# Shelf-lifting mobile robot for warehouses

**Who needs it and why**
- Order warehouses lose hours to pickers walking. This robot drives under a free-standing shelf, lifts it, carries it to a picker and turns the wanted side to them.
- Volume: 1,500 robots a year.

**Targets**
- Payload 1,000 kg, with its centre up to 100 mm off the lifting centre and 1,200 mm high.
- At least 1.8 m/s empty and 1.2 m/s with a full shelf.
- Lift in 5 s or less; shelf feet at least 20 mm off a level floor.
- Turn a full shelf a quarter turn in 4 s or less. Also turn the robot under a raised shelf that keeps its heading.
- Turn on the spot within a 1,200 mm circle.
- Mass up to 230 kg.
- Three hours of mixed work per charge.
- Stop a full shelf within 2.5 m, down the steepest ramp and on loss of power.

**What it must fit**
- Shelves: 1,020 mm square, a leg at each corner, 900 mm clear between legs on all four sides, underside 300 to 310 mm high, code label under the middle.
- Floor: code labels on a grid, steps to 5 mm, short ramps to 5%. Dry indoor air, where static builds up.
- Charging docks: three contacts at 19 mm pitch, 117 mm above the floor.

**People and service**
- People share the floor: ISO 3691-4 applies.
- A dead robot under a full shelf must be recoverable from the aisle without unloading.

**Making**
- Our works and regular suppliers cover casting, forging, machining, gear cutting, sheet metal, welding, tube work, plastics moulding and forming, rubber, coating, electronics and final assembly.

**Design reasoning**

## The space a shelf leaves

1. **Height.** The lowest shelf leaves 300 mm. The robot stands 275 high and lifts 60, to 335. A 310 mm shelf then hangs 25 off the floor. At the foot of a 5% ramp its legs reach 170 ahead of the front castors' contact, which costs 170 × 0.05 = 8.5 mm.

2. **Plan.** The inner corners of the legs lie 450 × √2 = 636 mm from the middle. A rectangle of 1090 × 830 sweeps 685 and would hit them. A circle of 1090 over the bumpers, cut by two flats 830 apart, sweeps 545. It passes between the legs with 35 each side.

3. **Open centre.** One camera reads the floor and one the shelf, both on the middle axis. A central lifting column would block both, so lift and turntable go round the middle.

## Grip without rearing

4. **Rockers.** Drive wheels sit on the middle axis, so the robot turns on the spot, with castors 375 fore and aft. On a rigid frame, the foot of a 5% ramp would leave the drive wheels about 9 mm in the air. Wheels held down only by springs would need 1650 N each for a full shelf. That is 3300 N under an empty robot of 195 × 9.81 = 1910 N, which would rise off its castors. So each drive wheel shares a 20 mm steel rocker with a rear castor, and load makes its own grip. A 640 N spring adds grip when empty. The swing of 2.5° gives 250 × tan 2.5° = 11 mm at the wheel.

5. **Pivot at 250 aft.** A laden frame rears over this line. The wheels' peak push is 2 × 68 / 0.1 = 1360 N, or 1.14 m/s² on 1195 kg. At 1.1 m above the pivots that shifts the load line 128 mm aft. With the 100 mm offset it makes 228, inside 250. A pivot midway between wheel and castor, at 187, would grip better but rear.

6. **Wheel drive.** Each wheel has a 750 W servo with brake and a 15:1 reducer.
   - Torque: 2.4 × 15 × 0.95 = 34 Nm, peak 68; the reducer is rated 70.
   - Need: 9 Nm to cruise, 45 at 0.6 m/s², and 38 on a 5% ramp.
   - Grip: 1650 × 0.6 × 0.1 = 100 Nm.
   - Speed: 200 rpm on a 200 mm wheel is 2.1 m/s.

## Lifting 10 kN in a low body

7. **Cranks.** A scissor with 400 mm arms folded to 80 mm would need about 50 kN. Self-locking screws waste most of their power; ball screws need a brake to hold the shelf. Four cranks of 30 mm throw with 95 mm links stop at dead centre at both ends, so a raised shelf needs no holding torque.

8. **Lift drive.** Shelf and lift frame weigh about 10.3 kN. Times 30 mm that is 310 Nm, about 350 with link angle and friction. A 750 W servo, a 120:1 reducer and a 20:54 spur pair are rated at 500 Nm and 55°/s. A bearing beyond the pinion's teeth relieves the reducer.

9. **Keeping level.** A duplex 10B chain ties the rear crankshaft to the front one. With the load 100 aft it pulls about 3.6 kN, against 5.6 kN for endless life. Four ground posts in lined bushes take the links' side thrust.

## Turning the shelf

10. **Slewing ring.** A four-point ring of 320 bore carries a 730 mm aluminium plate with a rubber pad. The ring's 168 teeth, a 28-tooth pinion and a 25:1 reducer give 150:1. A 400 W servo yields 1.27 × 150 × 0.9 = 170 Nm, peak 430; a full shelf asks 330 while it speeds up. The tyres hold 2 × 1650 × 0.6 × 0.33 = 650 Nm, so the robot stays still. Nothing electrical turns, so no slip ring is needed.

## Frame and skin

11. **Frame.** Laser-cut S355 webs stand on a 4 mm floor plate and are MIG welded in a fixture. Plate suits 1,500 a year without casting tools. Welding moves the fits, so bearing seats and pivot pads are machined afterwards, and the four guide blocks are bored in one set-up.

12. **Cover.** It is one vacuum-formed ABS piece, 3 mm thick, with 1° of draft. Plastic also lets the radio aerials work beneath it. Two separate end panels carry lights and windows.

## Power, people and recovery

13. **Battery.** 48 V × 39 Ah = 1.87 kWh, which allows 620 W on average over three hours. It lifts out behind the plate.

14. **Safety.** A nose scanner, two contact edges and two stop buttons feed a safety controller. It cuts drive torque, brake supply and two contactors in series. A drag strap and antistatic drive tyres drain static.

15. **Recovery.** An end panel comes off by two outside screws, with the shelf still on top. Behind each end panel a 24 V socket opens both wheel brakes, as one at the tail alone would be out of reach where only the nose faces the aisle. Eye bolts take the tow.

16. **Cables.** The signal loom runs along both sides and round the nose. On the left, the front driver's supply has its own ties 18 mm below it. The wheel motors' leads bow freely to take the rockers' swing, and the turntable's to take the 60 mm stroke. The cover's buttons share one plug on a long loop.

## How the pieces are made

- **Frame plates, rockers, links, lift frame:** laser cut; fits machined.
- **Crankshafts, pins, guide posts:** turned and ground.
- **Gears:** hobbed and induction hardened.
- **Brackets:** laser cut and bent, with inner radii of one thickness.
- **Light diffusers:** injection moulded in opal PC, 6,000 a year.
- **Bought:** servos, reducers, castors, drive wheels, slewing ring, chain, bearings, bushes, battery and controls.

## Assembly and service

1. Weld, machine and coat the frame; press in the guide bushes.
2. Fit the bogies on their dowels, then springs, wheels and castors.
3. Fit rear deck and cameras.
4. Lower in both built-up crankshafts. Set the gear plate for even tooth contact, screw it down, then ream and dowel it. Close the chain in phase and tension it with the two jack screws.
5. Fit the lift motor. Lower the lift frame into its guides and slide on the links.
6. Fit electronics, battery, bumpers and harnesses; test.
7. Screw on the plate, plug in and lower the cover, then fit the end panels.

For service, with the cover off, the lift raised and the side cables freed from their ties, a drive wheel is drawn off its flange, lifted over the skirt and taken out sideways.

## Check against the brief

- **Payload:** to be tested. Full braking with the load 100 mm ahead puts an estimated 430 kg on each front castor, against 500 rated. That is with even sharing; a load off to one side, or a step, puts more on one castor, which must be worked out before release.
- **Speed:** met; 2.1 m/s empty against 1.8, 1.5 allowed laden against 1.2.
- **Lift:** time met; 180 / 55 = 3.3 s plus ramps, about 4 s of the 5. Feet 25 mm clear before tyres and pad give under load; to be measured.
- **Quarter turn:** met; 2 s at 45°/s plus about 0.4 s of ramps, within 4.
- **Turning under a raised shelf:** met; 545 mm sweep against 636.
- **Turning circle:** met; 1090 mm, within 1200.
- **Shelf entry:** met; 275 high under 300, 830 wide between legs 900 apart.
- **Mass:** to be weighed. The sums use 195 kg; the pieces as drawn add up to about 210.
- **Three hours:** to be tested. Cruising laden takes about 270 W at the wheels, and the controls 110 W.
- **Stopping:** to be tested, on loss of power too, when the spring brakes close. Brakes 1200 N plus rolling drag 180, less 586 of slope, give 0.66 m/s². From 1.5 m/s that is 1.7 m, about 1.9 with reaction time, against 2.5. With the load 100 mm ahead, braking takes weight off the drive wheels; whether they still grip for 1200 N isn't shown and has to be calculated.
- **Ramps:** met if short; 38 Nm is over the continuous 34. Long ramps would overheat the motors.
- **Steps:** to be tested; they must be taken at 0.3 m/s or more. From rest, two laden front castors ask 2 × 200 × 9.81 × 0.55 = 2160 N, over the wheels' 1360, so a robot stopped at a step needs a safe way to back off and take a run. Castors large enough to start there, about 180 mm, don't fit under the deck at 104.
- **Dock contacts:** met; 19 mm pitch at 117 mm.
- **Code labels:** to be tested; one camera faces the floor, one the shelf.
- **Static:** to be tested.
- **ISO 3691-4:** missed while a full shelf turns, as nothing watches the floor round its corners; otherwise to be assessed.
- **Recovery:** to be tested, from either end; towing a full shelf on the level needs about 180 N. The nose's brake socket sits 72 mm above the floor, so a 20 mm plug passes 72 − 10 − 48 = 14 mm over the skirt.

**Trade-offs and open points.** There is no scanner at the tail, so backing into the dock is held to 0.02 m/s. A full shelf turns at 45°/s, though the drive could reach 120. Its corners swing 510 × √2 = 721 mm from the middle, past people whom the nose scanner can't see. More scanners on the robot would trip on the shelf's own legs as they pass. So the controller must turn shelves only at picking places. There, before release, fixed safety scanners must watch the floor round the swing and stop it by safety radio. Still to be worked out are the scanners' places and fields, the stopping time with the radio's delay, and the radio's way into the safety controller, whose plugs have one free pin. The model has no such limit of place yet, and neither these scanners nor the radio. Front and rear cranks depend on one chain; what holds the shelf if it breaks in mid-lift is open, and a second chain or a catch must be considered.

design.py (build123d, millimetres) builds the pieces and their assembly, and ends with product, the parts list, where each made piece names the folder of its shop programs. Its other words: bodies: what moves as one, the first standing still; joins: how the copies of a body hold; joints: a tree, each at 0 in the pose drawn; stops: copies that meet at the end of a range; loops: pins that close a linkage; couples: gears, screws, belts and cables; rolls: how it runs on the floor; springs: their two ends; order: each copy with the way it comes from, and how far; show: about six seconds of the product at work; along: threaded on before the wire is fixed; carries: the load of its use; yearly: how many are made in a year; spec: the ratings, loads, sizes and flows of such a product; drives: what moves each axis; tools: tool points with their payload; unit: two parts of one bought reducer or screw; harnesses: wires and cables with their ends, holds and runs, cut to length; tolerances: datums, sizes and fits that matter, by piece. Part 1 of 5:

FILE: design.py
"""Shelf-lifting warehouse robot: two bogies that each carry a drive wheel and a rear castor, two front castors, a four-crank lift and a turntable under one formed cover.

The nose, with the scanner and the buttons, points to -x; the robot's left is -y.
"""
import math
from functools import cache
from typing import NamedTuple

from build123d import *


# Skin
BODY_R, HALF_W, CORNER_R = 535, 415, 30  # in plan: a circle about the lift axis, cut by two flats
CORNER_ANGLE = math.degrees(math.asin((HALF_W - CORNER_R) / (BODY_R - CORNER_R)))
CORNER_X = (BODY_R - CORNER_R) * math.cos(math.radians(CORNER_ANGLE))
FLOOR_GAP, SKIRT_TOP, SKIRT_T, SKIRT_GAP = 20, 48, 3, 0.5
SEAM = 1  # gap between skirt, panels and cover
SEAM_Z, BROW_Z = SKIRT_TOP + SEAM, 181
WALL, WALL_SCATTER, EDGE_R = 3, 0.3, 12
DRAFT = 1  # lean of the cover's walls
DOME_R, DOME_AT, DOME_TOP = 320, 352, 271  # the top's arc, and the radius and height of its crest
WELL_R, WELL_Z, WELL_DRAFT, LIP_Z = 367, 252, 8, 259  # the well is sawn off at LIP_Z, so the cover lifts over the plate
LIP_R, WELL_FILLET, DISH_FILLET = 11, 9, 6  # rims and floors of well and dishes
PANEL_X, PANEL_CORNER, PANEL_INSET = 278, 16, 2
PANEL_R = BODY_R - PANEL_INSET
INNER_R, INNER_Y = PANEL_R - WALL, HALF_W - PANEL_INSET - WALL
WINDOW_HALF, WINDOW_Z, WINDOW_CORNER = 5.4, (86, 152), 6  # degrees to each side; heights; corner
PANEL_SCREW_ANGLE, PANEL_SCREW_Z = 24.5, 60
LIGHT_ANGLE, LIGHT_HALF, LIGHT_FOOT, LIGHT_H, LIGHT_CORNER = 34, 12, 11.2, 17, 9  # degrees: middle, half at top and at foot
LENS_WALL, LENS_FLANGE, LENS_BOSS_X, LIGHT_BOARD_BACK = 2, 6, 75, 20
BUMPER_R, BUMPER_Z, BUMPER_H, BUMPER_HALF, BUMPER_END_R = 545, 36, 15, 49.6, 5
RAIL_H, RAIL_T, RAIL_HALF, RAIL_SCREWS, EDGE_LEAD_ANGLE = 10, 3, 45, (-42, -14, 14, 42), 47
STOP_R, STOP_ANGLE, DISH_DEPTH, DISH_FLOOR_R, DISH_SLOPE, STOP_HOLE = 466, 24.5, 24, 19, 23, 22.3
STOP_NOTCH, STOP_NOTCH_AT = 3.2, 11.35  # IEC 60947-5-1 key recess, 24.1 over the hole, which keeps a stop button from turning
BUTTONS, BUTTON_HOLE = ((470, 216), (468, 221), (438, 217)), 19.2  # radius and angle of start, brake release and power
TOP_Z, PAD_T, PLATE_T, PLATE_D, PLATE_BORE = 275, 3, 12, 730, 250
PLATE_Z = TOP_Z - PAD_T - PLATE_T
GUARD_H, GUARD_T = 64, 2  # under the plate's rim: at full lift its edge is still inside the cover's well
PAD_HOLE = 14  # over each of the plate's screws

# Welded frame
BASE_TOP, BASE_T, WEB_T, FOOTPAD_T, DECK_T, WELD_PLAY = 25, 4, 6, 10, 8, 0.2
FOOTPAD_TOP = BASE_TOP + FOOTPAD_T
WEB_Y, CROSS_X, GUSSET_Y, GUSSET_L = 150, 305, 326, 88
WEB_IN, WEB_OUT, CROSS_IN, CROSS_OUT = WEB_Y - WEB_T / 2, WEB_Y + WEB_T / 2, CROSS_X - WEB_T / 2, CROSS_X + WEB_T / 2
DECK_Z, DECK_END, SADDLE_Z, CROSS_TOP, RIB_TOP, PANEL_LUG_TOP = 104, 480, 92, 102, 82, 85
BEAM_T, CROSS_RIB_X, STOP_RIB_TOP, STOP_RIB_LOW = 12, 93, 70, 42
DECK_TOP = DECK_Z + DECK_T
REAR_DECK_Z, REAR_DECK_T, DECK_RAIL_X, DECK_RAIL_Z, DECK_RAIL_T, DECK_SCREWS_X = 133, 6, (326, DECK_END), 98, 25, (335, 398)
REAR_DECK_TOP, DECK_RAIL_Y = REAR_DECK_Z + REAR_DECK_T, WEB_OUT + DECK_RAIL_T / 2
EYE_AT = (466, DECK_RAIL_Y)  # an M10 thread in each corner takes a DIN 580 eye bolt, with room for its ring of 45 to turn, to hoist or tow the robot
GROMMET_HOLE, GROMMET_X, GROMMET_Y, GROMMET_Z = 40, 263, 105, 56
TAB_W, TAB_TOP, SIDE_TAB_X, DRIVER_TAB_X = 20, 142, 113, 215  # with the lift raised, a drive wheel comes out between the side tabs
POST_AT, POST_TOP, POST_AF, POST_THREAD, POST_STUD = (363, DECK_RAIL_Y), 255, 13, 8, 16  # the cover presses each post's buffer in by up to 1.5
FRONT_POST_L, REAR_POST_L = POST_TOP - DECK_TOP, POST_TOP - REAR_DECK_TOP
PANEL_BLOCK, PANEL_BLOCK_Z, PEG_HOLE = (20, 25, 17), 70, 6.3  # an end panel slides on to two pegs and is held by its two outside screws, so it comes off under a shelf
COVER_BLOCK, COVER_BLOCK_LEAD, COVER_BLOCK_X, COVER_SCREW_Z = (12, 40, 40), 4, 150, 39
PANEL_BLOCK_Y, COVER_BLOCK_Y = INNER_Y - PANEL_BLOCK[1] / 2, HALF_W - WALL - WALL_SCATTER
CAMERA_HOLE = 110
EARTH_AT, DRAG_AT, DRAG_STRAP = (492, 95), (130, -110), (75, 25, 3)  # the earth screw; the drag strap's screw, and its reach, width and thickness

# Castors. Laden, each bears 200 to 235 kg; the floor may have steps of 5, taken at 0.3 m/s or more, and slopes of 5%.
CASTOR_X, CASTOR_Y, CASTOR_D, CASTOR_W, CASTOR_TRAIL, CASTOR_ROOM, CASTOR_BOLTS, CASTOR_PLATE_T = 375, 238, 80, 66, 35, 168, (90, 60), 8

# Drive wheels and their rockers
# A shelf of 1000 kg may have its centre 100 from the lift axis and 1200 high. The front castors stay down until that centre is 275 aft at rest,
# 220 on a 5% slope, 205 at 0.6 m/s2 and 150 at the wheels' peak torque.
WHEEL_D, WHEEL_W, TRACK, WHEEL_BOLTS, WHEEL_PILOT, WHEEL_WEB = 200, 50, 660, 52, 32, 12
AXLE_Z = WHEEL_D / 2
THICK = 20  # plate for rockers, lugs and the gear plate
ROCKER_Y, ROCKER_LOW, ROCKER_TOP, ROCKER_HEEL_X, ROCKER_TAIL = 291, 77, (108, 132), (120, 140), (420, 85)
ROCKER_SWING = 2.5  # 11 each way at the wheel; the foot or crest of a 5% ramp asks 1.7 degrees
CASTOR_PAD, CASTOR_PAD_Y, CASTOR_TONGUE, CASTOR_PAD_LAND = (110, 96, 15), 245, (30, 20), 8  # the tongue: length, and width at its tip
LUG_H, LUG_FOOT, LUG_BOLTS, LUG_DOWELS, DOWEL_D, DOWEL_L = 30, 16, 60, 30, 6, 16
FOOT_OVER = 22  # a foot is so much longer than its screws are apart
PIVOT_X, PIVOT_Y, PIVOT_Z, PIVOT_HUB = 250, 299, AXLE_Z, (35, 44)  # rockers and springs put 28% of robot and shelf on the drive wheels, and 53% of the empty robot
PIN_D, PIN_PLAY, PIN_PRESS, PIN_HEAD, PIN_GROOVE, PIN_END = 20, 0.04, 0.03, (25, 2), (19, 1.3), 3
BUSH_OD, BUSH_PRESS, BUSH_FLANGE_T, PIVOT_BUSH_L = 23, 0.05, 1.5, 20  # ISO 3547 wrapped bushes come so much over their H7 seats
END_PLAY = 0.5  # takes up the scatter of the plates as rolled
LUG_OFFSET = PIVOT_HUB[1] / 2 + BUSH_FLANGE_T + END_PLAY + THICK / 2
PIVOT_GRIP = 2 * LUG_OFFSET + THICK + END_PLAY
LUG_PAD_L, LUG_PAD_W, LUG_PAD_T, LUG_PAD_TOP = 84, 90, 12, PIVOT_Z - LUG_H  # milled to FOOTPAD_T after welding
LUG_PAD_Z = LUG_PAD_TOP - FOOTPAD_T
STOP_EAR, STOP_EAR_TOP, STOP_PAD = (36, 38, 10), 60, (56, 62)
SPRING_AT = (135, ROCKER_Y + THICK / 2 + STOP_EAR[1] / 2)
SPRING_WIRE, SPRING_D, SPRING_COILS, SPRING_FREE, SPRING_L = 5, 34, 6.5, 78, 62  # 40 N/mm: 640 N as fitted, 440 to 840 over the swing
SPRING_TOP, SPRING_CAP_T, SLEEVE_D, SLEEVE_BORE = STOP_EAR_TOP + SPRING_L, 4, 22, 10.2
SLEEVE_L = round(SPRING_L - (PIVOT_X - SPRING_AT[0] + SLEEVE_D / 2) * math.tan(math.radians(ROCKER_SWING)), 1)  # the cap's sleeve ends the wheel's rise
HUB_PILOT, HUB_BOLTS, HUB_BACK, WHEEL_RATIO = 90, 106, 33, 15  # the wheel reducer
HUB_Y = ROCKER_Y - THICK / 2
HUB_NOSE = TRACK / 2 - HUB_Y

# Lift
THROW, LINK_L, LINK_T, LINK_WASHER_T = 30, 95, 15, 2
# ISO 606 10B-2. A full shelf pulls it with 2.3 kN, or 3.6 kN (27 MPa in the joints) with its centre 100 aft; it bears 5.6 kN for good and breaks at 44.5.
CHAIN_PITCH, CHAIN_ROLLER, CHAIN_INSIDE, CHAIN_ROWS, CHAIN_PLATES, CHAIN_PIN = 15.875, 10.16, 9.65, 16.59, (14.7, 3.4), (5.08, 36.2)
CHAIN_RUN, CHAIN_Y, CHAIN_WAY, CHAIN_GUIDE, CHAIN_GUIDE_BOLTS = 21, 95, 48, (140, 40, 5), 120
SPROCKET_TEETH, SPROCKET_T, SPROCKET_HUB = 30, 9, (60, 45)
SPROCKET_BACK = (CHAIN_ROWS + SPROCKET_T) / 2
CRANK_X, CRANK_Z, CRANK_Y, CRANK_T, LIFT_LUG_Y = CHAIN_RUN * CHAIN_PITCH / 2, 115, 188, 25, 190
SPROCKET_R = CHAIN_PITCH / 2 / math.sin(math.pi / SPROCKET_TEETH)
SHAFT_D, SHAFT_PLAY, SHAFT_BUSH_OD, STUB_D, STUB_PRESS = 35, 0.05, 39, 25, 0.025
BEARING_ID, BEARING_OD, BEARING_W, JOURNAL_PRESS, BEARING_LIP_D = 30, 62, 25, 0.025, 54
PILLOW_T, PILLOW_H, PILLOW_FOOT, PILLOW_BOLTS = 30, 40, 16, 102
PILLOW_SHIFT = 5  # slots in the feet: two screws push the rear shaft aft to tension the chain, and hold it there
PILLOW_Y = WEB_OUT + PILLOW_T / 2
SEAT_TOP, SEAT_T, BEARING_SEAT_L = CRANK_Z - PILLOW_H, 25, PILLOW_BOLTS + FOOT_OVER + PILLOW_SHIFT
SEAT_RELIEF = (8, 4)  # a rebate along the long web takes the weld and keeps the cutter off the web
TENSION_X, TENSION_Z, TENSION_L = 82, SEAT_TOP + PILLOW_FOOT / 2, 40
LINK_Y = CRANK_Y + CRANK_T + LINK_WASHER_T + END_PLAY
LINK_GRIP = CRANK_T + LINK_WASHER_T + LINK_T + 2 * END_PLAY
MODULE, BACKLASH = 2.5, 0.12
GEAR_TEETH, GEAR_W, GEAR_HUB, GEAR_Y, GEAR_SCREW_AT = 54, 25, (58, 50), 20, 38
LIFT_PINION_TEETH, LIFT_PINION_W, LIFT_PINION_HUB, LIFT_SHAFT_D, LIFT_RATIO = 20, 30, (42, 16), 25, 120
SUPPORT_ID, SUPPORT_OD, SUPPORT_T, SUPPORT_PRESS, SUPPORT_PLAY = 40, 62, 12, 0.015, 0.05  # the 6908 bearing beyond the lift pinion's teeth
LIFT_RISE = 30  # of the pinion's axis over the crankshaft's
LIFT_AHEAD = math.sqrt((MODULE * (GEAR_TEETH + LIFT_PINION_TEETH) / 2) ** 2 - LIFT_RISE**2)
LIFT_FACE_Y, LIFT_PILOT, LIFT_PILOT_DEPTH, LIFT_BOLTS, LIFT_BOX_L, SHOULDER = -3, 80, 5, 100, 130, 5
LIFT_PINION_END = SHOULDER + LIFT_PINION_HUB[1] + LIFT_PINION_W
SUPPORT_SPACER = (8.5, 20, LIFT_PINION_END - THICK)
LIFT_WASHER_T, TURN_WASHER_T = 5, 2
HUB_KEY, STUB_KEY, TURN_KEY = (10, 8, 5, 3.3), (8, 7, 4, 3.3), (6, 6, 3.5, 2.8)  # DIN 6885: width, height, depth in shaft, in hub
GEAR_KEY_L, SPROCKET_KEY_L = 45, 40
GEAR_KEY_Y, SPROCKET_KEY_Y, CRANK_KEY_Y = GEAR_Y + GEAR_HUB[1] / 2, CHAIN_Y + 10, CRANK_Y + CRANK_T / 2
GUIDE_X, GUIDE_OUT, GUIDE_Z, GUIDE_T, GUIDE_W, GUIDE_BUSH_OD = 68, 32, 180, 25, 40, 28  # the four blocks are bored in one set-up after welding
GUIDE_D, GUIDE_PLAY, GUIDE_L, GUIDE_SPIGOT, GUIDE_PRESS, GUIDE_CHAMFER = 25, 0.1, 100, (22, 18), 0.04, 1
GUIDE_Y, TOWER_Z = WEB_OUT + GUIDE_OUT, GUIDE_Z + GUIDE_T
LIFT_SWITCH_Z = (117, 163)  # they see a guide post's end at the bottom and the top of the stroke
LIFT_Z, LIFT_T, LIFT_HALF = CRANK_Z - THROW + LINK_L + LUG_H, 20, 210
LIFT_SKIM, LIFT_LANDS, LIFT_CLAMP_HOLES = 1, (195, 160), (330, 250)  # beyond this x and y the underside is milled, for reducer, posts and lugs
LIFT_TOP = LIFT_Z - LIFT_SKIM + LIFT_T

# Turntable
RING_TEETH, RING_BORE, RING_RACE, RING_COLLAR, RING_H, RING_BOLTS, PLATE_BOLTS, RING_STEP, RING_GRIP = 168, 320, 364, 406, 36, 340, 390, 5, 20
RING_SEAT, PLATE_SEAT, PILOT_PLAY = (300, RING_RACE, 3), (360, RING_COLLAR, 2), 0.06  # milled seats that centre the two rings: inside, outside, depth
RING_Z = LIFT_TOP - RING_SEAT[2]
TURN_PINION_TEETH, TURN_PINION_W, TURN_PINION_HUB, TURN_SHAFT_D, TURN_RATIO = 28, 22, (40, 15), 20, 25
TURN_PINION_END = SHOULDER + TURN_PINION_HUB[1] + TURN_PINION_W
TURN_X = MODULE * (RING_TEETH + TURN_PINION_TEETH) / 2
TURN_PILOT, TURN_BOLTS, TURN_DROP, TURN_BACK, TURN_CASE = 80, 100, 85, 50, 76
HOME_AT = (TURN_X, -75)
LIFT_TAIL = TURN_X + 60
HOOD_D, HOOD_BORE, HOOD_T, HOOD_BOLTS, HOOD_RISE, PANE_D, PANE_T = 300, 80, 2, 220, 20, 100, 3

# Electrics and their brackets
BRIDGE, NOSE_BRACKET, STRAP = (140, 145, 17, 100, 3), (110, 41, 26, 34, 4), (294, 90, 28, 30, 3)  # hats: span, height, foot, width, sheet
BRIDGE_FEET, NOSE_FEET, NOSE_EARS, NOSE_X, STRAP_X, STRAP_FEET = (162, 70), 144, 80, 503, 431, 2 * DECK_RAIL_Y
CAMERA_SCREWS, RING_LIGHT_POSTS, RING_LIGHT_RISE, IMU_X, IMU_SCREWS = ((19, 7), (-19, -7)), ((23, 23), (-23, -23)), 50, 46, ((0, 14), (0, -14))
BATTERY_X, BATTERY_SIZE, MAT_T = 426, (112, 280, 195), 2  # it lifts straight out behind the plate
BATTERY_STOP, BATTERY_STOP_Y, BATTERY_PLAY, BATTERY_LEAD = (22, 50), 110, 0.5, (8, 16)
BATTERY_PAD, BATTERY_PAD_Y = (28, 50, 6), 108  # inside the strap; squeezed to 4, with about 150 N each
DRIVER_AT, DRIVER_FEET = (205, 363), 170
COMPUTER_AT, COMPUTER_FEET = (-388, 45), (90, 176)
SPEAKER_AT, SPEAKER_BOLTS = (-240, 355), (42, 42)
BAY_AT, BAY_SIZE, BAY_BOLTS, BAY_RISE = (400, 232), (60, 110), (50, 100), 10  # a board or box in three corners
CONVERTER_AT = (-170, 300)  # on the base plate, which cools it
RESCUE_AT, RESCUE_RISE, RESCUE_HOLE = (400, 250), 22, 16.2  # the M12 socket behind the tail panel
NOSE_RESCUE_AT = (357, 72)  # y and z of the one behind the nose panel, in the right outrigger
SOCKET_BRACKET, CABLE_POST, BRACKET_FEET = (36, 26, 30, 3), (152, 26, 30, 3), ((18, -8), (18, 8))  # angles: height, foot, width, sheet
CONTACTOR_X, CONTACTOR_Y, CONTACTOR_FEET, CONTACTOR_STUDS, CONTACTOR_H = 326, (215, 285), 54, 18, 45
BUSBAR_PITCH, BUSBAR_W, BUSBAR_T = CONTACTOR_Y[1] - CONTACTOR_Y[0] - CONTACTOR_STUDS, 14, 2
BOARD_T, LIGHT_BOARD, RING_LIGHT = 1.6, (180, 16), (78, 30)
EAR_T, TERMINAL_T = 3, 1

PITCH = {3: 0.5, 4: 0.7, 5: 0.8, 6: 1, 8: 1.25, 10: 1.5, 12: 1}  # M12 x 1 is the inductive switches' thread
CLEAR = {3: 3.4, 4: 4.5, 5: 5.5, 6: 6.6, 8: 9, 10: 11}
SINK = 2.24  # ISO 10642 head over thread
WASHER, INSERT = {5: (5.3, 10, 1), 8: (8.4, 16, 1.6)}, (4, 5, 8)  # ISO 7089, and an M4 heat-set insert: bore, outside, length
PLUGS = {  # width, height and depth of each plug's socket
    "XT90": (21, 10, 10), "MR60": (19, 8, 8), "SB50": (35.5, 16, 15), "USB-A": (12, 4.5, 12), "USB-C": (8.4, 2.6, 6.5), "RJ45": (13.5, 13, 13),
    **{f"Micro-Fit 2x{n}": (3 * n + 0.9, 6.9, 6) for n in range(1, 11)},
    **{f"Mini-Fit 2x{n}": (4.2 * n + 1.2, 9.6, 9) for n in range(1, 5)},
    **{f"JST XH {n}": (2.5 * n + 2.3, 5.7, 5) for n in (2, 4)},
}
CONTACTS = {"XT90": (6, 5), "SB50": (11, 3), "RJ45": (3, 1)}

X, Y, Z = Vector(1, 0, 0), Vector(0, 1, 0), Vector(0, 0, 1)
UP = (Align.CENTER, Align.CENTER, Align.MIN)
CUT = Mode.SUBTRACT
SIDES = (-1, 1)
CORNERS = [(e, s) for e in SIDES for s in SIDES]  # end and side: front left, front right, rear left, rear right

# Cable tie mounts, each on an M4 screw. The tables give x, y and the cable's way.
TIE_H, TIE_FLOOR = 8, 3
SPINE_X, LANE_Y, LANE_Z, SUPPLY_Z = 338, 401, 130, 112  # the side lanes leave the cover's blocks room to pass
REAR_LANES = {"turn": 313, "supply": 334, "signal": 355}
BASE_TIES = {"camera 1": (-140, -70, X), "camera 2": (-235, -90, X), "switch 1": (-205, -122, X), "switch 2": (-255, -230, Y)}
FRONT_TIES = {"front right 1": (-SPINE_X, 305, Y), "front left 1": (-SPINE_X, -305, Y), "lift": (-317, -282, Y)}
REAR_TIES = {"rear right 2": (REAR_LANES["signal"], 225, Y), "rear right 1": (REAR_LANES["signal"], 300, Y), "rear left": (345, -321, X), "tail": (440, 204, X), "supply 3": (378, -315, Y),
             "turn 2": (REAR_LANES["turn"], 240, Y), **{f"cross {k}": (REAR_LANES["supply"], y, Y) for k, y in enumerate((-130, 5, 140, 275), 1)}}
RAIL_TIES, CABLE_RAIL_W, CABLE_RAIL_T = {"front left 2": -160, "front middle": 0, "front right 2": 175}, 20, 3  # y on the strip that spans the computer
CABLE_POST_AT, POST_TIE = (166, 321), (-7, 140)  # the tie's y and z on the post
HANGER_W, HANGER_T, HANGER_TIE_Z, HANGER_BOLTS = 30, 3, 155, 16
EDGE_TIE, WEB_TIE, BRIDGE_TIE, DOCK_TIE_Z = (368, 72), (-350, 62), (-20, 65), 105
SADDLE, SADDLE_HOLE, CEMENT = (20, 10, 12), 4, 0.1  # under the cover: along the loom, high, across it
SADDLES = ((420, 40), (400, 60), (392, 80), (392, 100), (400, 120), (425, 142), (425, 166), (425, 190), (410, 211))  # radius and angle


# Features that many pieces share

class Bore(NamedTuple):
    """A machined hole. kind: drill, tap, ream (H7), or fit (H7, reamed or bored, with lead-ins). sink: a countersink's diameter."""
    at: tuple
    d: float
    depth: float
    kind: str = "drill"
    along: tuple = (0, 0, -1)
    sink: float = 0
    blind: bool = False


LEAD_IN, OBLONG_R = 0.5, 2


def tan(angle):
    return math.tan(math.radians(angle))


def polar(r, angle):
    return (r * math.cos(math.radians(angle)), r * math.sin(math.radians(angle)))


def circle_of(d, count, start=0, at=(0, 0)):
    return [(at[0] + x, at[1] + y) for x, y in (polar(d / 2, start + 360 * k / count) for k in range(count))]


def grid_of(size, at=(0, 0)):
    return list(dict.fromkeys((at[0] + e * size[0] / 2, at[1] + s * size[1] / 2) for e, s in CORNERS))


def through(points, t, d, kind="drill"):
    return [Bore((x, y, t), d, t, kind) for x, y in points]


def sunk(points, t, thread):
    return [Bore((x, y, t), CLEAR[thread], t, sink=SINK * thread) for x, y in points]


def edgewise(xs, y, t, d, depth, kind="drill", blind=False):
    return [Bore((x, y, t / 2), d, depth, kind, (0, -1, 0), blind=blind) for x in xs]


def dowel_holes(points, t):
    return [Bore((x, y, t), DOWEL_D, t, "ream") for x, y in points]


def radial(r, angle, z, d, depth, kind="drill", sink=0):
    return Bore((*polar(r, angle), z), d, depth, kind, (*polar(-1, angle), 0), sink)


def place(origin, z=Z, x=None):
    return Plane(origin, x_dir=x, z_dir=z).location


def machine(bores):
    """Cuts the holes into the part that is being built."""
    for b in bores:
        r, run = b.d / 2, 0 if b.blind else 0.5
        with Locations(place(b.at, b.along)):
            rounds((b.d, -0.5, b.depth + run), mode=CUT)
            if mouth := b.sink / 2 or (r + LEAD_IN) * (b.kind == "fit"):
                with Locations((0, 0, -0.2)):
                    Cone(mouth + 0.2, r - 0.2, mouth - r + 0.4, align=UP, mode=CUT)
            if b.kind == "fit" and not b.blind:
                with Locations((0, 0, b.depth - LEAD_IN - 0.2)):
                    Cone(r - 0.2, mouth + 0.2, LEAD_IN + 0.4, align=UP, mode=CUT)
            if b.kind == "tap" and b.blind:
                rounds((b.d - PITCH[b.d], 0, b.depth + 3 * PITCH[b.d]), mode=CUT)
            if b.kind == "ream" and b.blind:
                with Locations((0, 0, b.depth)):
                    Cone(r, 0, r * tan(31), align=UP, mode=CUT)  # the drill's point


def rounds(*steps, mode=Mode.ADD):
    """Cylinders about z, each as (diameter, from, to)."""
    for d, z0, z1 in steps:
        with Locations((0, 0, z0)):
            Cylinder(d / 2, z1 - z0, align=UP, mode=mode)


def slab(w, h, z0, z1, at=(0, 0), mode=Mode.ADD):
    with Locations((*at, z0)):
        Box(w, h, z1 - z0, align=UP, mode=mode)


def pierce(points, d):
    with Locations(*points):
        Circle(d / 2, mode=CUT)


def outline(*points, mode=Mode.ADD):
    """A polygon through points that go anticlockwise."""
    Polygon(*points, align=None, mode=mode)


def corners(sketch, *points):
    return [sketch.vertices().sort_by_distance((x, y, 0))[0] for x, y in points]


def plate(profile, t, bores=()):
    with BuildPart() as part:
        extrude(profile, t, dir=Z)
        machine(bores)
    return part.part


def ring(bore, od, length):
    with BuildPart() as part:
        rounds((od, 0, length))
        rounds((bore, 0, length), mode=CUT)
    return part.part


def seated(profile, t, bores, seat):
    """A plate with a ring-shaped seat in its upper face."""
    with BuildPart() as part:
        extrude(profile, t, dir=Z)
        add(Pos(0, 0, t - seat[2]) * ring(*seat), mode=CUT)
        machine(bores)
    return part.part


def sockets(table):
    """A shrouded socket for each (plug, mouth, way out, row)."""
    for plug, at, out, row in table.values():
        if plug in PLUGS:
            w, h, depth = PLUGS[plug]
            with Locations(place(at, out, row)):
                slab(w + 3, h + 3, -depth - 1, 0)
                slab(w + 0.4, h + 0.4, -depth, 0, mode=CUT)
                if plug in CONTACTS:
                    with GridLocations(CONTACTS[plug][0] + 3, 0, 2, 1):
                        slab(*CONTACTS[plug], -depth, -0.5)
        elif plug.startswith("M12"):
            with Locations(place(at, out, row)):
                rounds((16, -10, 0))
                rounds((12, -9, 0), mode=CUT)
                rounds((8, -9, -0.5))


def keyway(shaft_d, key, z0, z1):
    reach = shaft_d / 2 + key[3]
    slab(reach, key[0], z0, z1, (reach / 2, 0), CUT)


def teeth(count):
    """An involute spur gear of 20 degrees, with a tooth on +x."""
    r = MODULE * count / 2
    base, root, tip = r * math.cos(math.radians(20)), r - 1.25 * MODULE, r + MODULE
    roll = lambda at: math.sqrt((at / base) ** 2 - 1) - math.acos(base / at)
    half = lambda at: math.degrees((math.pi * MODULE / 2 - BACKLASH) / (2 * r) + roll(r) - roll(at))
    foot = max(base, root)
    radii = (foot, (2 * foot + tip) / 3, tip)
    edges = []
    for a, b in ((360 * k / count, 360 * (k + 1) / count) for k in range(count)):
        for s in SIDES:
            edges.append(Edge.make_three_point_arc(*(polar(at, a + s * half(at)) for at in radii)))
            if foot > root:
                edges.append(Edge.make_line(polar(root, a + s * half(foot)), polar(foot, a + s * half(foot))))
        edges.append(Edge.make_three_point_arc(polar(tip, a - half(tip)), polar(tip, a), polar(tip, a + half(tip))))
        edges.append(Edge.make_line(polar(root, a + half(foot)), polar(root, b - half(foot))))
    return Face(Wire(edges))


# Skin

def plan(inset=0):
    with BuildSketch() as s:
        Circle(BODY_R - inset)
        Rectangle(3 * BODY_R, 2 * (HALF_W - inset), mode=Mode.INTERSECT)
        fillet([v for v in s.vertices() if abs(v.Y) > 1], CORNER_R - inset)
    return s.sketch


def on_dome(r, angle):
    """A place on the cover's top, with z along the normal."""
    tilt = math.asin((r - DOME_AT) / DOME_R)
    return Rot(0, 0, angle) * Pos(r, 0, DOME_TOP - DOME_R * (1 - math.cos(tilt))) * Rot(0, math.degrees(tilt), 0)


STOP_AT = [on_dome(STOP_R, STOP_ANGLE + a) * Pos(0, 0, -DISH_DEPTH) for a in (180, 0)]
BUTTON_AT = [on_dome(r, a) for r, a in BUTTONS]
POSTS = [(e * POST_AT[0], s * POST_AT[1]) for e, s in CORNERS]
COVER_HOLES = (([at * Pos(0, STOP_NOTCH_AT) for at in STOP_AT], STOP_NOTCH), (STOP_AT, STOP_HOLE), (BUTTON_AT, BUTTON_HOLE))
COVER_BORES = [Bore(tuple(at.position), d, WALL + 0.5, along=tuple(-Plane(at).z_dir)) for places, d in COVER_HOLES for at in places]


def hull(inset, bottom):
    """The cover's outer form, or with an inset of one wall the form of its tool."""
    reach = lambda edge: min(math.hypot((edge @ t).X, (edge @ t).Y) for t in (0, 0.5, 1))
    with BuildPart() as part:
        extrude(Pos(0, 0, bottom) * plan(inset - (SEAM_Z - bottom) * tan(DRAFT)), DOME_TOP + 5 - bottom, taper=DRAFT)
        with BuildSketch(Plane.YZ) as crown:
            with Locations((DOME_AT, DOME_TOP - DOME_R)):
                Circle(DOME_R - inset)
            Rectangle(DOME_AT, DOME_TOP - inset, align=Align.MIN)
            r, z = WELL_R + inset * tan(45 - WELL_DRAFT / 2), WELL_Z - inset
            outline((0, z), (r, z), (r + 30 * tan(WELL_DRAFT), z + 30), (0, z + 30), mode=CUT)
            fillet(corners(crown, (r, DOME_TOP)), LIP_R - inset)
            fillet(corners(crown, (r, z)), WELL_FILLET + inset)
        revolve(axis=Axis.Z, mode=Mode.INTERSECT)
        fillet([e for e in part.edges() if e.bounding_box().min.Z > BROW_Z and reach(e) > WELL_R + 20], EDGE_R - inset)
        r = DISH_FLOOR_R + inset * tan(45 - DISH_SLOPE / 2)
        for at in STOP_AT:
            with Locations(at * Pos(0, 0, -inset)):
                Cone(r, r + 35 * tan(DISH_SLOPE), 35, align=UP, mode=CUT)
            dish = lambda low, high: [e for e in part.edges() if all(low < (e @ t - at.position).length < high for t in (0, 0.5, 1))]
            fillet(dish(r + 5, 50), LIP_R - inset)
            fillet(dish(0, r + 2), DISH_FILLET + inset)
    return part.part


def make_cover():
    with BuildPart() as part:
        add(hull(0, SEAM_Z))
        add(hull(WALL, SEAM_Z - 5), mode=CUT)
        rounds((2 * (WELL_R + LIP_R), BROW_Z, LIP_Z), mode=CUT)
        with BuildSketch(Plane.XZ):
            with Locations(*[(e * (PANEL_X - SEAM + 200), BROW_Z + SEAM - 100) for e in SIDES]):
                RectangleRounded(400, 200, PANEL_CORNER + SEAM)
        extrude(amount=BODY_R, both=True, mode=CUT)
        machine(COVER_BORES)
    return part.part


def light_outline(top, foot, height, corner, above=0):
    """A light strip seen from outside, its top edge on y = 0: half widths at top and foot, rounded below."""
    with BuildSketch() as s:
        over = top + (top - foot) * above / height
        outline((-foot, -height), (foot, -height), (over, above), (-over, above))
        fillet(s.vertices().group_by(Axis.Y)[0], corner)
    return s.sketch


def window_outline(half):
    with BuildSketch() as s:
        with Locations((0, sum(WINDOW_Z) / 2)):
            RectangleRounded(2 * half, WINDOW_Z[1] - WINDOW_Z[0], WINDOW_CORNER)
    return s.sketch


def facing(r, angle, z):
    """A place on an upright cylinder: z outward, y up."""
    return place((*polar(r, angle), z), (*polar(1, angle), 0), (*polar(1, angle + 90), 0))


def make_end_panel():
    with BuildPart() as part:
        with BuildSketch(Plane.XY.offset(SEAM_Z)):
            add(plan(PANEL_INSET))
            add(plan(PANEL_INSET + WALL), mode=CUT)
        extrude(amount=BROW_Z - SEAM_Z)
        with BuildSketch(Plane.XZ):
            with Locations((PANEL_X + 200, BROW_Z - 100)):
                RectangleRounded(400, 200, PANEL_CORNER)
        extrude(amount=BODY_R, both=True, mode=Mode.INTERSECT)
        depths = (INNER_R - 20, BODY_R)
        loft([facing(d, 0, 0) * window_outline(d * tan(WINDOW_HALF)) for d in depths], ruled=True, mode=CUT)
        for s in SIDES:
            loft([facing(d, s * LIGHT_ANGLE, BROW_Z) * light_outline(d * tan(LIGHT_HALF), d * tan(LIGHT_FOOT), LIGHT_H, LIGHT_CORNER, 2) for d in depths], ruled=True, mode=CUT)
        machine([radial(PANEL_R, s * PANEL_SCREW_ANGLE, PANEL_SCREW_Z, CLEAR[5], WALL) for s in SIDES])
    return part.part


def drum(r):
    """All within radius r of the robot's axis, in a diffuser's coordinates."""
    return Solid.make_cylinder(r, 200, Plane((0, -100, -PANEL_R), X, Y))


LENS_BOSSES = [(s * LENS_BOSS_X, -LIGHT_H / 2) for s in SIDES]


def lens_outline(grown):
    top, foot = (polar(INNER_R, a)[1] - 0.3 for a in (LIGHT_HALF, LIGHT_FOOT))
    return light_outline(top + grown, foot + grown, LIGHT_H - 0.2 + grown, LIGHT_CORNER + grown, min(grown, 0))


def lens_hollow():
    with BuildPart() as part:
        extrude(lens_outline(-LENS_WALL), -30)
        add(drum(PANEL_R - 0.1 - LENS_WALL), mode=Mode.INTERSECT)
    return part.part


def make_light_diffuser():
    with BuildPart() as part:
        extrude(lens_outline(LENS_FLANGE), -30)  # flange behind the panel
        add(drum(INNER_R), mode=Mode.INTERSECT)
        extrude(lens_outline(0), -30)
        add(drum(PANEL_R - 0.1), mode=Mode.INTERSECT)
        add(drum(INNER_R - LENS_WALL), mode=CUT)
        add(lens_hollow(), mode=CUT)
        split(bisect_by=Plane((0, 0, -LIGHT_BOARD_BACK), z_dir=(0, -1, -tan(0.6))))  # draft of the top edge
        high = LIGHT_BOARD_BACK - PANEL_R + math.sqrt(PANEL_R**2 - LENS_BOSS_X**2) - LENS_WALL / 2
        with Locations(*[(x, y, -LIGHT_BOARD_BACK) for x, y in LENS_BOSSES]):
            Cone(2.9, 2.9 + high * tan(1), high, align=UP)
            Cone(1.2, 1.05, high - LENS_WALL, align=UP, mode=CUT)
    return part.part


# The left half of the skirt; the right one is the same piece turned round.
SKIRT_BORES = [radial(BODY_R, a if a < 0 else a - 180, BUMPER_Z, 3, SKIRT_T, "tap") for a in RAIL_SCREWS] + [radial(BODY_R, EDGE_LEAD_ANGLE - 180, BUMPER_Z, 8.5, SKIRT_T)]
SKIRT_BORES += [Bore((e * COVER_BLOCK_X, -HALF_W, COVER_SCREW_Z), CLEAR[4], SKIRT_T, along=(0, 1, 0), sink=SINK * 4) for e in SIDES]  # the cover's screws, flush and painted


def make_skirt():
    with BuildPart() as part:
        with BuildSketch(Plane.XY.offset(FLOOR_GAP)):
            add(plan())
            add(plan(SKIRT_T), mode=CUT)
            with Locations((0, -SKIRT_GAP / 2)):
                Rectangle(3 * BODY_R, BODY_R, align=(Align.CENTER, Align.MIN), mode=CUT)
        extrude(amount=SKIRT_TOP - FLOOR_GAP)
        machine(SKIRT_BORES)
    return part.part


RAIL_BORES = [radial(BODY_R + RAIL_T, a, BUMPER_Z, CLEAR[3], RAIL_T, sink=SINK * 3) for a in RAIL_SCREWS]


def make_bumper_rail():  # inside the contact edge
    with BuildPart() as part:
        with BuildSketch(Plane.XZ.rotated((0, 0, -RAIL_HALF))):
            with Locations((BODY_R + RAIL_T / 2, BUMPER_Z)):
                Rectangle(RAIL_T, RAIL_H)
        revolve(axis=Axis.Z, revolution_arc=2 * RAIL_HALF)
        machine(RAIL_BORES)
    return part.part


PLATE_SCREWS = circle_of(PLATE_BOLTS, 12)
LIFTING_PLATE_BORES = [Bore((x, y, 0), CLEAR[6], PLATE_T - PLATE_SEAT[2], along=(0, 0, 1), sink=SINK * 6) for x, y in PLATE_SCREWS]  # the plate is drawn seat up


def plate_outline():
    with BuildSketch() as s:
        Circle(PLATE_D / 2)
        Circle(PLATE_BORE / 2, mode=CUT)
    return s.sketch


def make_plate_pad():
    return plate(plate_outline(), PAD_T, through(PLATE_SCREWS, PAD_T, PAD_HOLE))


def make_plate_guard():
    return ring(PLATE_D - 2 * GUARD_T, PLATE_D, GUARD_H)


def lifting_plate_profile():
    with BuildSketch() as s:
        add(plate_outline())
        pierce([(HOME_AT[0], -HOME_AT[1])], 16)  # the home switch's mark
    return s.sketch


def make_lifting_plate():
    return seated(lifting_plate_profile(), PLATE_T, LIFTING_PLATE_BORES, PLATE_SEAT)


HOOD_SCREWS = circle_of(HOOD_BOLTS, 4, 45)


def camera_hood_profile():
    with BuildSketch() as s:
        Circle(HOOD_D / 2)
        Circle(HOOD_BORE / 2, mode=CUT)
        pierce(HOOD_SCREWS, CLEAR[4])
    return s.sketch


def make_camera_hood():
    return plate(camera_hood_profile(), HOOD_T)


def camera_pane_profile():
    with BuildSketch() as s:
        Circle(PANE_D / 2)
    return s.sketch


def make_camera_pane():
    return plate(camera_pane_profile(), PANE_T)


# What holds the skin

PANEL_BLOCK_BORES = [Bore((0, 0, 0), PEG_HOLE, PANEL_BLOCK[2], along=(0, 0, 1), sink=PEG_HOLE + 3)]
COVER_BLOCK_BORES = [Bore((0, COVER_SCREW_Z - BASE_TOP, 0), INSERT[1], COVER_BLOCK[0], along=(-1, 0, 0))]
COVER_BLOCK_SECTION = [(-COVER_BLOCK[0], 0), (-COVER_BLOCK_LEAD, 0), (0, 2 * COVER_BLOCK_LEAD), (0, COVER_BLOCK[1]), (-COVER_BLOCK[0], COVER_BLOCK[1])]  # the bevel leads it into the skirt


def make_panel_block():
    with BuildPart() as part:
        Box(*PANEL_BLOCK, align=UP)
        machine(PANEL_BLOCK_BORES)
    return part.part


def make_cover_block():
    with BuildPart() as part:
        with BuildSketch():
            outline(*COVER_BLOCK_SECTION)
        extrude(amount=COVER_BLOCK[2] / 2, both=True)
        machine(COVER_BLOCK_BORES)
    return part.part


SADDLE_BORES = through([(0, 0)], SADDLE[2], SADDLE_HOLE)


def make_loom_saddle():
    """Solvent-welded under the cover; a cable tie passes through its hole."""
    with BuildPart() as part:
        Box(*SADDLE, align=UP)
        machine(SADDLE_BORES)
    return part.part


POST_RELIEF, POST_CHAMFER, POST_HOLE = (6.3, 2), 0.8, (6, 17)  # the hole takes the buffer's M6 x 15 stud


def cover_post(length):
    with BuildPart() as part:
        with BuildSketch():
            RegularPolygon(POST_AF / 2, 6, major_radius=False)
        extrude(amount=length)
        rounds((POST_RELIEF[0], -POST_RELIEF[1], 0), (POST_THREAD, -POST_STUD, -POST_RELIEF[1]))
        chamfer(part.edges().sort_by(Axis.Z)[0], POST_CHAMFER)
        machine([Bore((0, 0, length), *POST_HOLE, "tap", blind=True)])
    return part.part


def make_cover_post():
    return cover_post(FRONT_POST_L)


def make_rear_cover_post():
    return cover_post(REAR_POST_L)


# Frame

CASTORS = grid_of((2 * CASTOR_X, 2 * CASTOR_Y))
DRIVER_SCREWS = [(e * x, e * y) for e in SIDES for x, y in grid_of((DRIVER_FEET, 0), DRIVER_AT)]
NOSE_SCREWS = grid_of((2 * NOSE_X, NOSE_FEET))
PIVOT_LUGS_Y = [s * (PIVOT_Y + k * LUG_OFFSET) for s in SIDES for k in SIDES]
PIVOT_LUG_SCREWS, PIVOT_DOWELS = ([p for y in PIVOT_LUGS_Y for p in grid_of((pitch, 0), (PIVOT_X, y))] for pitch in (LUG_BOLTS, LUG_DOWELS))
SPRINGS = [(SPRING_AT[0], s * SPRING_AT[1]) for s in SIDES]
STOP_RIB_X = CRANK_X - (BEARING_SEAT_L + WEB_T) / 2
CABLE_POST_SCREWS = [(e * (CABLE_POST_AT[0] + x), e * (CABLE_POST_AT[1] + y)) for e in SIDES for x, y in BRACKET_FEET]
CHAIN_GUIDE_SCREWS = grid_of((CHAIN_GUIDE_BOLTS, 0), (0, CHAIN_Y))
COMPUTER_SCREWS, SPEAKER_SCREWS = grid_of(COMPUTER_FEET, COMPUTER_AT), grid_of(SPEAKER_BOLTS, SPEAKER_AT)
BASE_THREADS = {3: SPEAKER_SCREWS + grid_of(BAY_BOLTS, CONVERTER_AT), 5: [EARTH_AT, DRAG_AT],  # the coat is masked round both M5 threads
                4: DRIVER_SCREWS + NOSE_SCREWS + COMPUTER_SCREWS + CABLE_POST_SCREWS + CHAIN_GUIDE_SCREWS + grid_of(BRIDGE_FEET) + [tie[:2] for tie in BASE_TIES.values()]}
BASE_PLATE_BORES = [b for d, points in BASE_THREADS.items() for b in through(points, BASE_T, d, "tap")]


def oblong(w, h, at=(0, 0)):
    with BuildSketch() as s:
        with Locations(at):
            RectangleRounded(w, h, OBLONG_R)
    return s.sketch


def on_base(start, stop, top):
    """The outline of a web that stands on the base plate."""
    return oblong(stop - start, top - BASE_TOP, ((start + stop) / 2, (top + BASE_TOP) / 2))


def base_plate_profile():
    with BuildSketch() as s:
        add(plan(SKIRT_T))
        Circle(CAMERA_HOLE / 2, mode=CUT)
        pierce(CASTORS, CASTOR_ROOM)
        with Locations(*[(0, side * (TRACK / 2 + 20)) for side in SIDES]):
            RectangleRounded(164, 100, 10, mode=CUT)  # wide enough to draw a wheel off its flange
        pierce(SPRINGS, 26)
        pierce([SPEAKER_AT] + circle_of(28, 6, 0, SPEAKER_AT), 8)
    return s.sketch


def make_base_plate():
    return plate(base_plate_profile(), BASE_T, BASE_PLATE_BORES)


LONG_WEB_BORES = through([(-GUIDE_X, z) for z in LIFT_SWITCH_Z], WEB_T, 12, "tap") + through([WEB_TIE], WEB_T, 4, "tap")


def long_web_profile():
    tower = [(145, SADDLE_Z), (GUIDE_X + 30, TOWER_Z), (GUIDE_X - 30, TOWER_Z), (GUIDE_X - 45, GUIDE_Z)]
    half = [(495, BASE_TOP), (495, 45), (DECK_END, DECK_Z), (292, DECK_Z), (282, SADDLE_Z), *tower]
    with BuildSketch() as s:
        outline(*half, *[(-x, z) for x, z in reversed(half)])
        fillet(corners(s, *[(e * x, z) for e in SIDES for x, z in tower]), 8)
        with Locations((0, AXLE_Z)):
            RectangleRounded(100, 112, 8, mode=CUT)  # the wheel motor swings in here
        pierce([(-GROMMET_X, GROMMET_Z)], GROMMET_HOLE)
    return s.sketch


def make_long_web():
    return plate(long_web_profile(), WEB_T, LONG_WEB_BORES)


GEAR_PLATE_Y, GEAR_PLATE_SCREWS_Z, GEAR_PLATE_DOWELS_Z = LIFT_FACE_Y + THICK / 2, (55, 78), (40, 93)
CROSS_HALF = WEB_IN - WELD_PLAY / 2
CROSS_WEB_BORES = dowel_holes([(GEAR_PLATE_Y, z) for z in GEAR_PLATE_DOWELS_Z], WEB_T)


def cross_web_profile():
    with BuildSketch() as s:
        add(on_base(-CROSS_HALF, CROSS_HALF, CROSS_TOP))
        pierce([(-GROMMET_Y, GROMMET_Z)], GROMMET_HOLE)
        pierce([(GEAR_PLATE_Y, z) for z in GEAR_PLATE_SCREWS_Z], CLEAR[10])
    return s.sketch


def make_cross_web():
    return plate(cross_web_profile(), WEB_T, CROSS_WEB_BORES)


def cross_rib_profile():
    with BuildSketch() as s:
        add(on_base(-CROSS_HALF, CROSS_HALF, STOP_RIB_TOP))
        with Locations((CHAIN_Y, BASE_TOP)):
            RectangleRounded(CHAIN_WAY, 52, 5, mode=CUT)  # the chain's lower run
    return s.sketch


def make_cross_rib():
    return plate(cross_rib_profile(), WEB_T)


def pivot_beam_profile():
    """With a pivot rib at each end, it runs from one rocker's pivot to the other's."""
    with BuildSketch() as s:
        add(on_base(-CROSS_HALF, CROSS_HALF, RIB_TOP))
        with Locations((CHAIN_Y, RIB_TOP)):
            RectangleRounded(CHAIN_WAY, 18, 8, mode=CUT)  # the chain on its sprocket
    return s.sketch


def make_pivot_beam():
    return plate(pivot_beam_profile(), BEAM_T)


def side_rib(top, knee, foot, low):
    """From a long web outward; between knee and foot it falls from top to low."""
    end, step = PIVOT_Y + LUG_PAD_W / 2, [(foot, low), (knee, top)]
    with BuildSketch() as s:
        outline((WEB_OUT, BASE_TOP), (end, BASE_TOP), (end, low), *step, (WEB_OUT, top))
        fillet(corners(s, *step), 8)
        fillet(corners(s, (end, low)), OBLONG_R)
    return s.sketch


def pivot_rib_profile():
    return side_rib(RIB_TOP, WEB_OUT + SEAT_T, PIVOT_Y - LUG_PAD_W / 2 - 6, LUG_PAD_Z)


def make_pivot_rib():
    return plate(pivot_rib_profile(), BEAM_T)


def stop_rib_profile():
    return side_rib(STOP_RIB_TOP, WEB_OUT + SEAT_T, HUB_Y - 6, STOP_RIB_LOW)


def make_stop_rib():
    return plate(stop_rib_profile(), WEB_T)


TENSION_LUG_BORES = [Bore((PILLOW_Y, TENSION_Z, BEAM_T), 8, BEAM_T, "tap")]


def tension_lug_profile():
    return on_base(WEB_OUT, PILLOW_Y + 12, TENSION_Z + 12)


def make_tension_lug():
    return plate(tension_lug_profile(), BEAM_T, TENSION_LUG_BORES)


CHAIN_GUIDE_BORES = sunk(grid_of((CHAIN_GUIDE_BOLTS, 0)), CHAIN_GUIDE[2], 4)


def make_chain_guide():
    """The chain's slack run sags on to it."""
    return plate(oblong(*CHAIN_GUIDE[:2]), CHAIN_GUIDE[2], CHAIN_GUIDE_BORES)


OUTRIGGER_END = INNER_Y - 1
PEG_BORES = dowel_holes([(PANEL_BLOCK_Y, PANEL_BLOCK_Z)], WEB_T)
PANEL_LUG_BORES = PEG_BORES + through([EDGE_TIE], WEB_T, 4, "tap")


def outrigger_profile():
    with BuildSketch() as s:
        add(on_base(WEB_OUT, OUTRIGGER_END, DECK_Z))
        with Locations((CASTOR_Y, BASE_TOP)):
            RectangleRounded(102, 104, 30, mode=CUT)  # the castor swivels through here
        pierce([NOSE_RESCUE_AT], RESCUE_HOLE)  # stays empty on the left, so that one piece serves both sides
    return s.sketch


def make_outrigger():
    return plate(outrigger_profile(), WEB_T, PEG_BORES)


def panel_lug_profile():
    return on_base(OUTRIGGER_END - 50, OUTRIGGER_END, PANEL_LUG_TOP)


def make_panel_lug():
    return plate(panel_lug_profile(), WEB_T, PANEL_LUG_BORES)


CASTOR_SCREWS, BAY_SCREWS = grid_of(CASTOR_BOLTS, (CASTOR_X, CASTOR_Y)), grid_of(BAY_BOLTS, BAY_AT)
RAIL_ENDS = (min(RAIL_TIES.values()), max(RAIL_TIES.values()))
DECK_THREADS = {10: [EYE_AT], 8: CASTOR_SCREWS + [POST_AT], 3: BAY_SCREWS,
                4: sorted({(-x, abs(y)) for x, y, _ in FRONT_TIES.values()}) + [(SPINE_X, abs(y)) for y in RAIL_ENDS]}
CASTOR_DECK_BORES = [b for d, points in DECK_THREADS.items() for b in through(points, DECK_T, d, "tap")]
DECK_SIDE = [(400, GUSSET_Y + WEB_T), (CROSS_IN, GUSSET_Y + WEB_T)]


def castor_deck_profile():
    with BuildSketch() as s:
        outline((CROSS_IN, WEB_IN), (DECK_END, WEB_IN), (DECK_END, 185), (450, 260), *DECK_SIDE)
        fillet(s.vertices(), 4)
    return s.sketch


def make_castor_deck():
    return plate(castor_deck_profile(), DECK_T, CASTOR_DECK_BORES)


def deck_gusset_profile():
    return on_base(-GUSSET_L / 2, GUSSET_L / 2, DECK_Z)


def make_deck_gusset():
    return plate(deck_gusset_profile(), WEB_T)


RAIL_THREADS = {10: [EYE_AT[0]], POST_THREAD: [POST_AT[0]], 6: DECK_SCREWS_X, 4: [STRAP_X]}

DECK_RAIL_BORES = [b for d, xs in RAIL_THREADS.items() for b in edgewise(xs, REAR_DECK_Z, DECK_RAIL_T, d, d + 7, "tap", blind=True)]
DECK_RAIL_BORES += [Bore((DECK_END, DOCK_TIE_Z, DECK_RAIL_T / 2), 4, 7, "tap", (-1, 0, 0), blind=True)]


def deck_rail_profile():
    return oblong(DECK_RAIL_X[1] - DECK_RAIL_X[0], REAR_DECK_Z - DECK_RAIL_Z, (sum(DECK_RAIL_X) / 2, (REAR_DECK_Z + DECK_RAIL_Z) / 2))


def make_deck_rail():
    return plate(deck_rail_profile(), DECK_RAIL_T, DECK_RAIL_BORES)


CONTACTOR_SCREWS = [p for y in CONTACTOR_Y for p in grid_of((0, CONTACTOR_FEET), (CONTACTOR_X, -y))]
SOCKET_SCREWS = [(RESCUE_AT[0] + x, RESCUE_AT[1] + y) for x, y in BRACKET_FEET]
REAR_DECK_BORES = through(CONTACTOR_SCREWS + SOCKET_SCREWS + [tie[:2] for tie in REAR_TIES.values()], REAR_DECK_T, 4, "tap") + through([(x, -y) for x, y in BAY_SCREWS], REAR_DECK_T, 3, "tap")
REAR_DECK_BORES += [Bore((x, s * DECK_RAIL_Y, REAR_DECK_T), CLEAR[d], REAR_DECK_T, sink=SINK * d * (x in DECK_SCREWS_X)) for d, xs in RAIL_THREADS.items() for x in xs for s in SIDES]


def rear_deck_profile():
    """It lies round the battery, over the rockers' tails."""
    bar = BATTERY_X - BATTERY_SIZE[0] / 2 - 10
    half = [(bar, WEB_IN), (DECK_END, WEB_IN), (DECK_END, 185), (440, 275), *DECK_SIDE]
    with BuildSketch() as s:
        outline(*half, *[(x, -y) for x, y in reversed(half)])
        fillet(s.vertices(), 4)
    return s.sketch


def make_rear_deck():
    return plate(rear_deck_profile(), REAR_DECK_T, REAR_DECK_BORES)


PANEL_TAB_BORES = through([(0, PANEL_SCREW_Z)], WEB_T, 5, "tap") + through([(0, SUPPLY_Z), (0, LANE_Z)], WEB_T, 4, "tap")


def panel_tab_profile():
    return on_base(-TAB_W / 2, TAB_W / 2, TAB_TOP)


def make_panel_tab():
    return plate(panel_tab_profile(), WEB_T, PANEL_TAB_BORES)


def battery_stop_profile():
    (w, h), (run, rise) = BATTERY_STOP, BATTERY_LEAD
    with BuildSketch() as s:
        outline((0, 0), (w, 0), (w - run, h), (run, h), (0, h - rise))
        fillet([v for v in s.vertices() if v.Y > 0], OBLONG_R)
    return s.sketch


def make_battery_stop():
    return plate(battery_stop_profile(), WEB_T)


PILLOW_SCREWS_X = [e * PILLOW_BOLTS / 2 for e in SIDES]
BEARING_SEAT_BORES = edgewise(PILLOW_SCREWS_X, SEAT_TOP, PILLOW_T, 8, 21, "tap", blind=True)


def bearing_seat_profile():
    with BuildSketch() as s:
        with Locations((0, BASE_TOP)):
            Rectangle(BEARING_SEAT_L, SEAT_TOP - BASE_TOP, align=(Align.CENTER, Align.MIN))
            RectangleRounded(64, 50, 14, mode=CUT)
    return s.sketch


def make_bearing_seat():
    with BuildPart() as part:
        extrude(bearing_seat_profile(), SEAT_T, dir=Z)
        slab(BEARING_SEAT_L, 2 * SEAT_RELIEF[1], 0, SEAT_RELIEF[0], (0, SEAT_TOP), CUT)
        machine(BEARING_SEAT_BORES)
    return part.part


LUG_PAD_BORES = through(grid_of((LUG_BOLTS, 2 * LUG_OFFSET)), FOOTPAD_T, 8, "tap") + dowel_holes(grid_of((LUG_DOWELS, 2 * LUG_OFFSET)), FOOTPAD_T)
STOP_PAD_BORES = through([SPRING_AT], FOOTPAD_T, 10, "tap")


def lug_pad_profile():
    return oblong(LUG_PAD_L, LUG_PAD_W)


def make_lug_pad():
    return plate(lug_pad_profile(), FOOTPAD_T, LUG_PAD_BORES)


def stop_pad_profile():
    return oblong(*STOP_PAD, (STOP_RIB_X + (WEB_T + STOP_PAD[0]) / 2, ROCKER_Y + 18))


def make_stop_pad():
    return plate(stop_pad_profile(), FOOTPAD_T, STOP_PAD_BORES)


# Bogies

def swung(angle):
    """Turns a rocker's outline about its pivot; a positive angle raises the tail."""
    return Pos(PIVOT_X, PIVOT_Z) * Rot(0, 0, angle) * Pos(-PIVOT_X, -PIVOT_Z)


HUB_SCREWS = circle_of(HUB_BOLTS, 8, 22.5)
ROCKER_BORES = through([(0, AXLE_Z)], THICK, HUB_PILOT, "fit") + through([(x, AXLE_Z + z) for x, z in HUB_SCREWS], THICK, CLEAR[6])


def rocker_profile():
    """The heel lands flat on the stop pad; the castor pad lies in the notch of the tail."""
    heel = [tuple((swung(-ROCKER_SWING) * Pos(x, FOOTPAD_TOP)).position)[:2] for x in ROCKER_HEEL_X]
    notch, top = CASTOR_X - CASTOR_PAD[0] / 2, DECK_Z + CASTOR_PAD[2]
    bends = [(ROCKER_HEEL_X[0] - 22, ROCKER_LOW), (ROCKER_HEEL_X[1] + 30, ROCKER_LOW), (notch - 28, ROCKER_LOW), (notch - 8, ROCKER_TAIL[1]), (PIVOT_X, ROCKER_TOP[1])]
    with BuildSketch() as s:
        outline((0, ROCKER_LOW), bends[0], *heel, *bends[1:4], ROCKER_TAIL, (ROCKER_TAIL[0], DECK_Z), (notch, DECK_Z), (notch, top + CASTOR_PAD_LAND), bends[4], (0, ROCKER_TOP[0]))
        with Locations((0, AXLE_Z)):
            Circle(62)
        with Locations((PIVOT_X, PIVOT_Z)):
            Circle(28)
        fillet(corners(s, *bends, (60, ROCKER_TOP[0]), (58, ROCKER_LOW), *[(PIVOT_X + e * 16, ROCKER_LOW) for e in SIDES]), 15)
        pierce([(PIVOT_X, PIVOT_Z)], PIVOT_HUB[0] + WELD_PLAY)
    return s.sketch


def make_rocker():
    return plate(rocker_profile(), THICK, ROCKER_BORES)


PIVOT_HUB_BORES = [Bore((0, 0, PIVOT_HUB[1]), BUSH_OD, PIVOT_HUB[1], "fit")]


def make_pivot_hub():
    with BuildPart() as part:
        rounds((PIVOT_HUB[0], 0, PIVOT_HUB[1]))
        machine(PIVOT_HUB_BORES)
    return part.part


CASTOR_PAD_BORES = through(grid_of(CASTOR_BOLTS, (0, CASTOR_Y)), CASTOR_PAD[2], 8, "tap")


def castor_pad_profile():
    """A tongue runs forward along the rocker's inner face, with a fillet weld of 10 under it and 6 on top. No bead lies beside the castor's plate."""
    half, inner, outer = CASTOR_PAD[0] / 2, CASTOR_PAD_Y - CASTOR_PAD[1] / 2, CASTOR_PAD_Y + CASTOR_PAD[1] / 2
    tip, flank = -half - CASTOR_TONGUE[0], HUB_Y - WELD_PLAY
    free = [(tip, flank - CASTOR_TONGUE[1]), (-half, inner), (half, inner), (half, outer), (-half, outer)]
    with BuildSketch() as s:
        outline(*free, (-half, flank), (tip, flank))
        fillet(corners(s, *free), OBLONG_R)
    return s.sketch


def make_castor_pad():
    return plate(castor_pad_profile(), CASTOR_PAD[2], CASTOR_PAD_BORES)


def stop_ear_profile():
    with BuildSketch() as s:
        Circle(STOP_EAR[0] / 2)
        Rectangle(STOP_EAR[0], STOP_EAR[1] / 2, align=(Align.CENTER, Align.MAX))
        SlotOverall(16, 12, mode=CUT)
    return s.sketch


def make_stop_ear():
    return plate(stop_ear_profile(), STOP_EAR[2])


def make_wheel_spring():
    return ring(SPRING_D - 2 * SPRING_WIRE, SPRING_D, SPRING_L)


def make_spring_cap():
    """Its flange bears on the spring; its sleeve guides the spring and stops the ear."""
    with BuildPart() as part:
        rounds((SPRING_D, -SPRING_CAP_T, 0), (SLEEVE_D, 0, SLEEVE_L))
        chamfer(part.edges().sort_by(Axis.Z)[-1], LEAD_IN)
        rounds((SLEEVE_BORE, -SPRING_CAP_T, SLEEVE_L), mode=CUT)
    return part.part


def pedestal(r, height, bolts, foot):
    """An eye of radius r at the origin, on a foot for two screws."""
    with BuildSketch() as s:
        Circle(r)
        Rectangle(2 * r, height, align=(Align.CENTER, Align.MAX))
        with Locations((0, -height)):
            Rectangle(bolts + FOOT_OVER, foot, align=(Align.CENTER, Align.MIN))
        fillet(corners(s, (r, foot - height), (-r, foot - height)), 1.5)
    return s.sketch
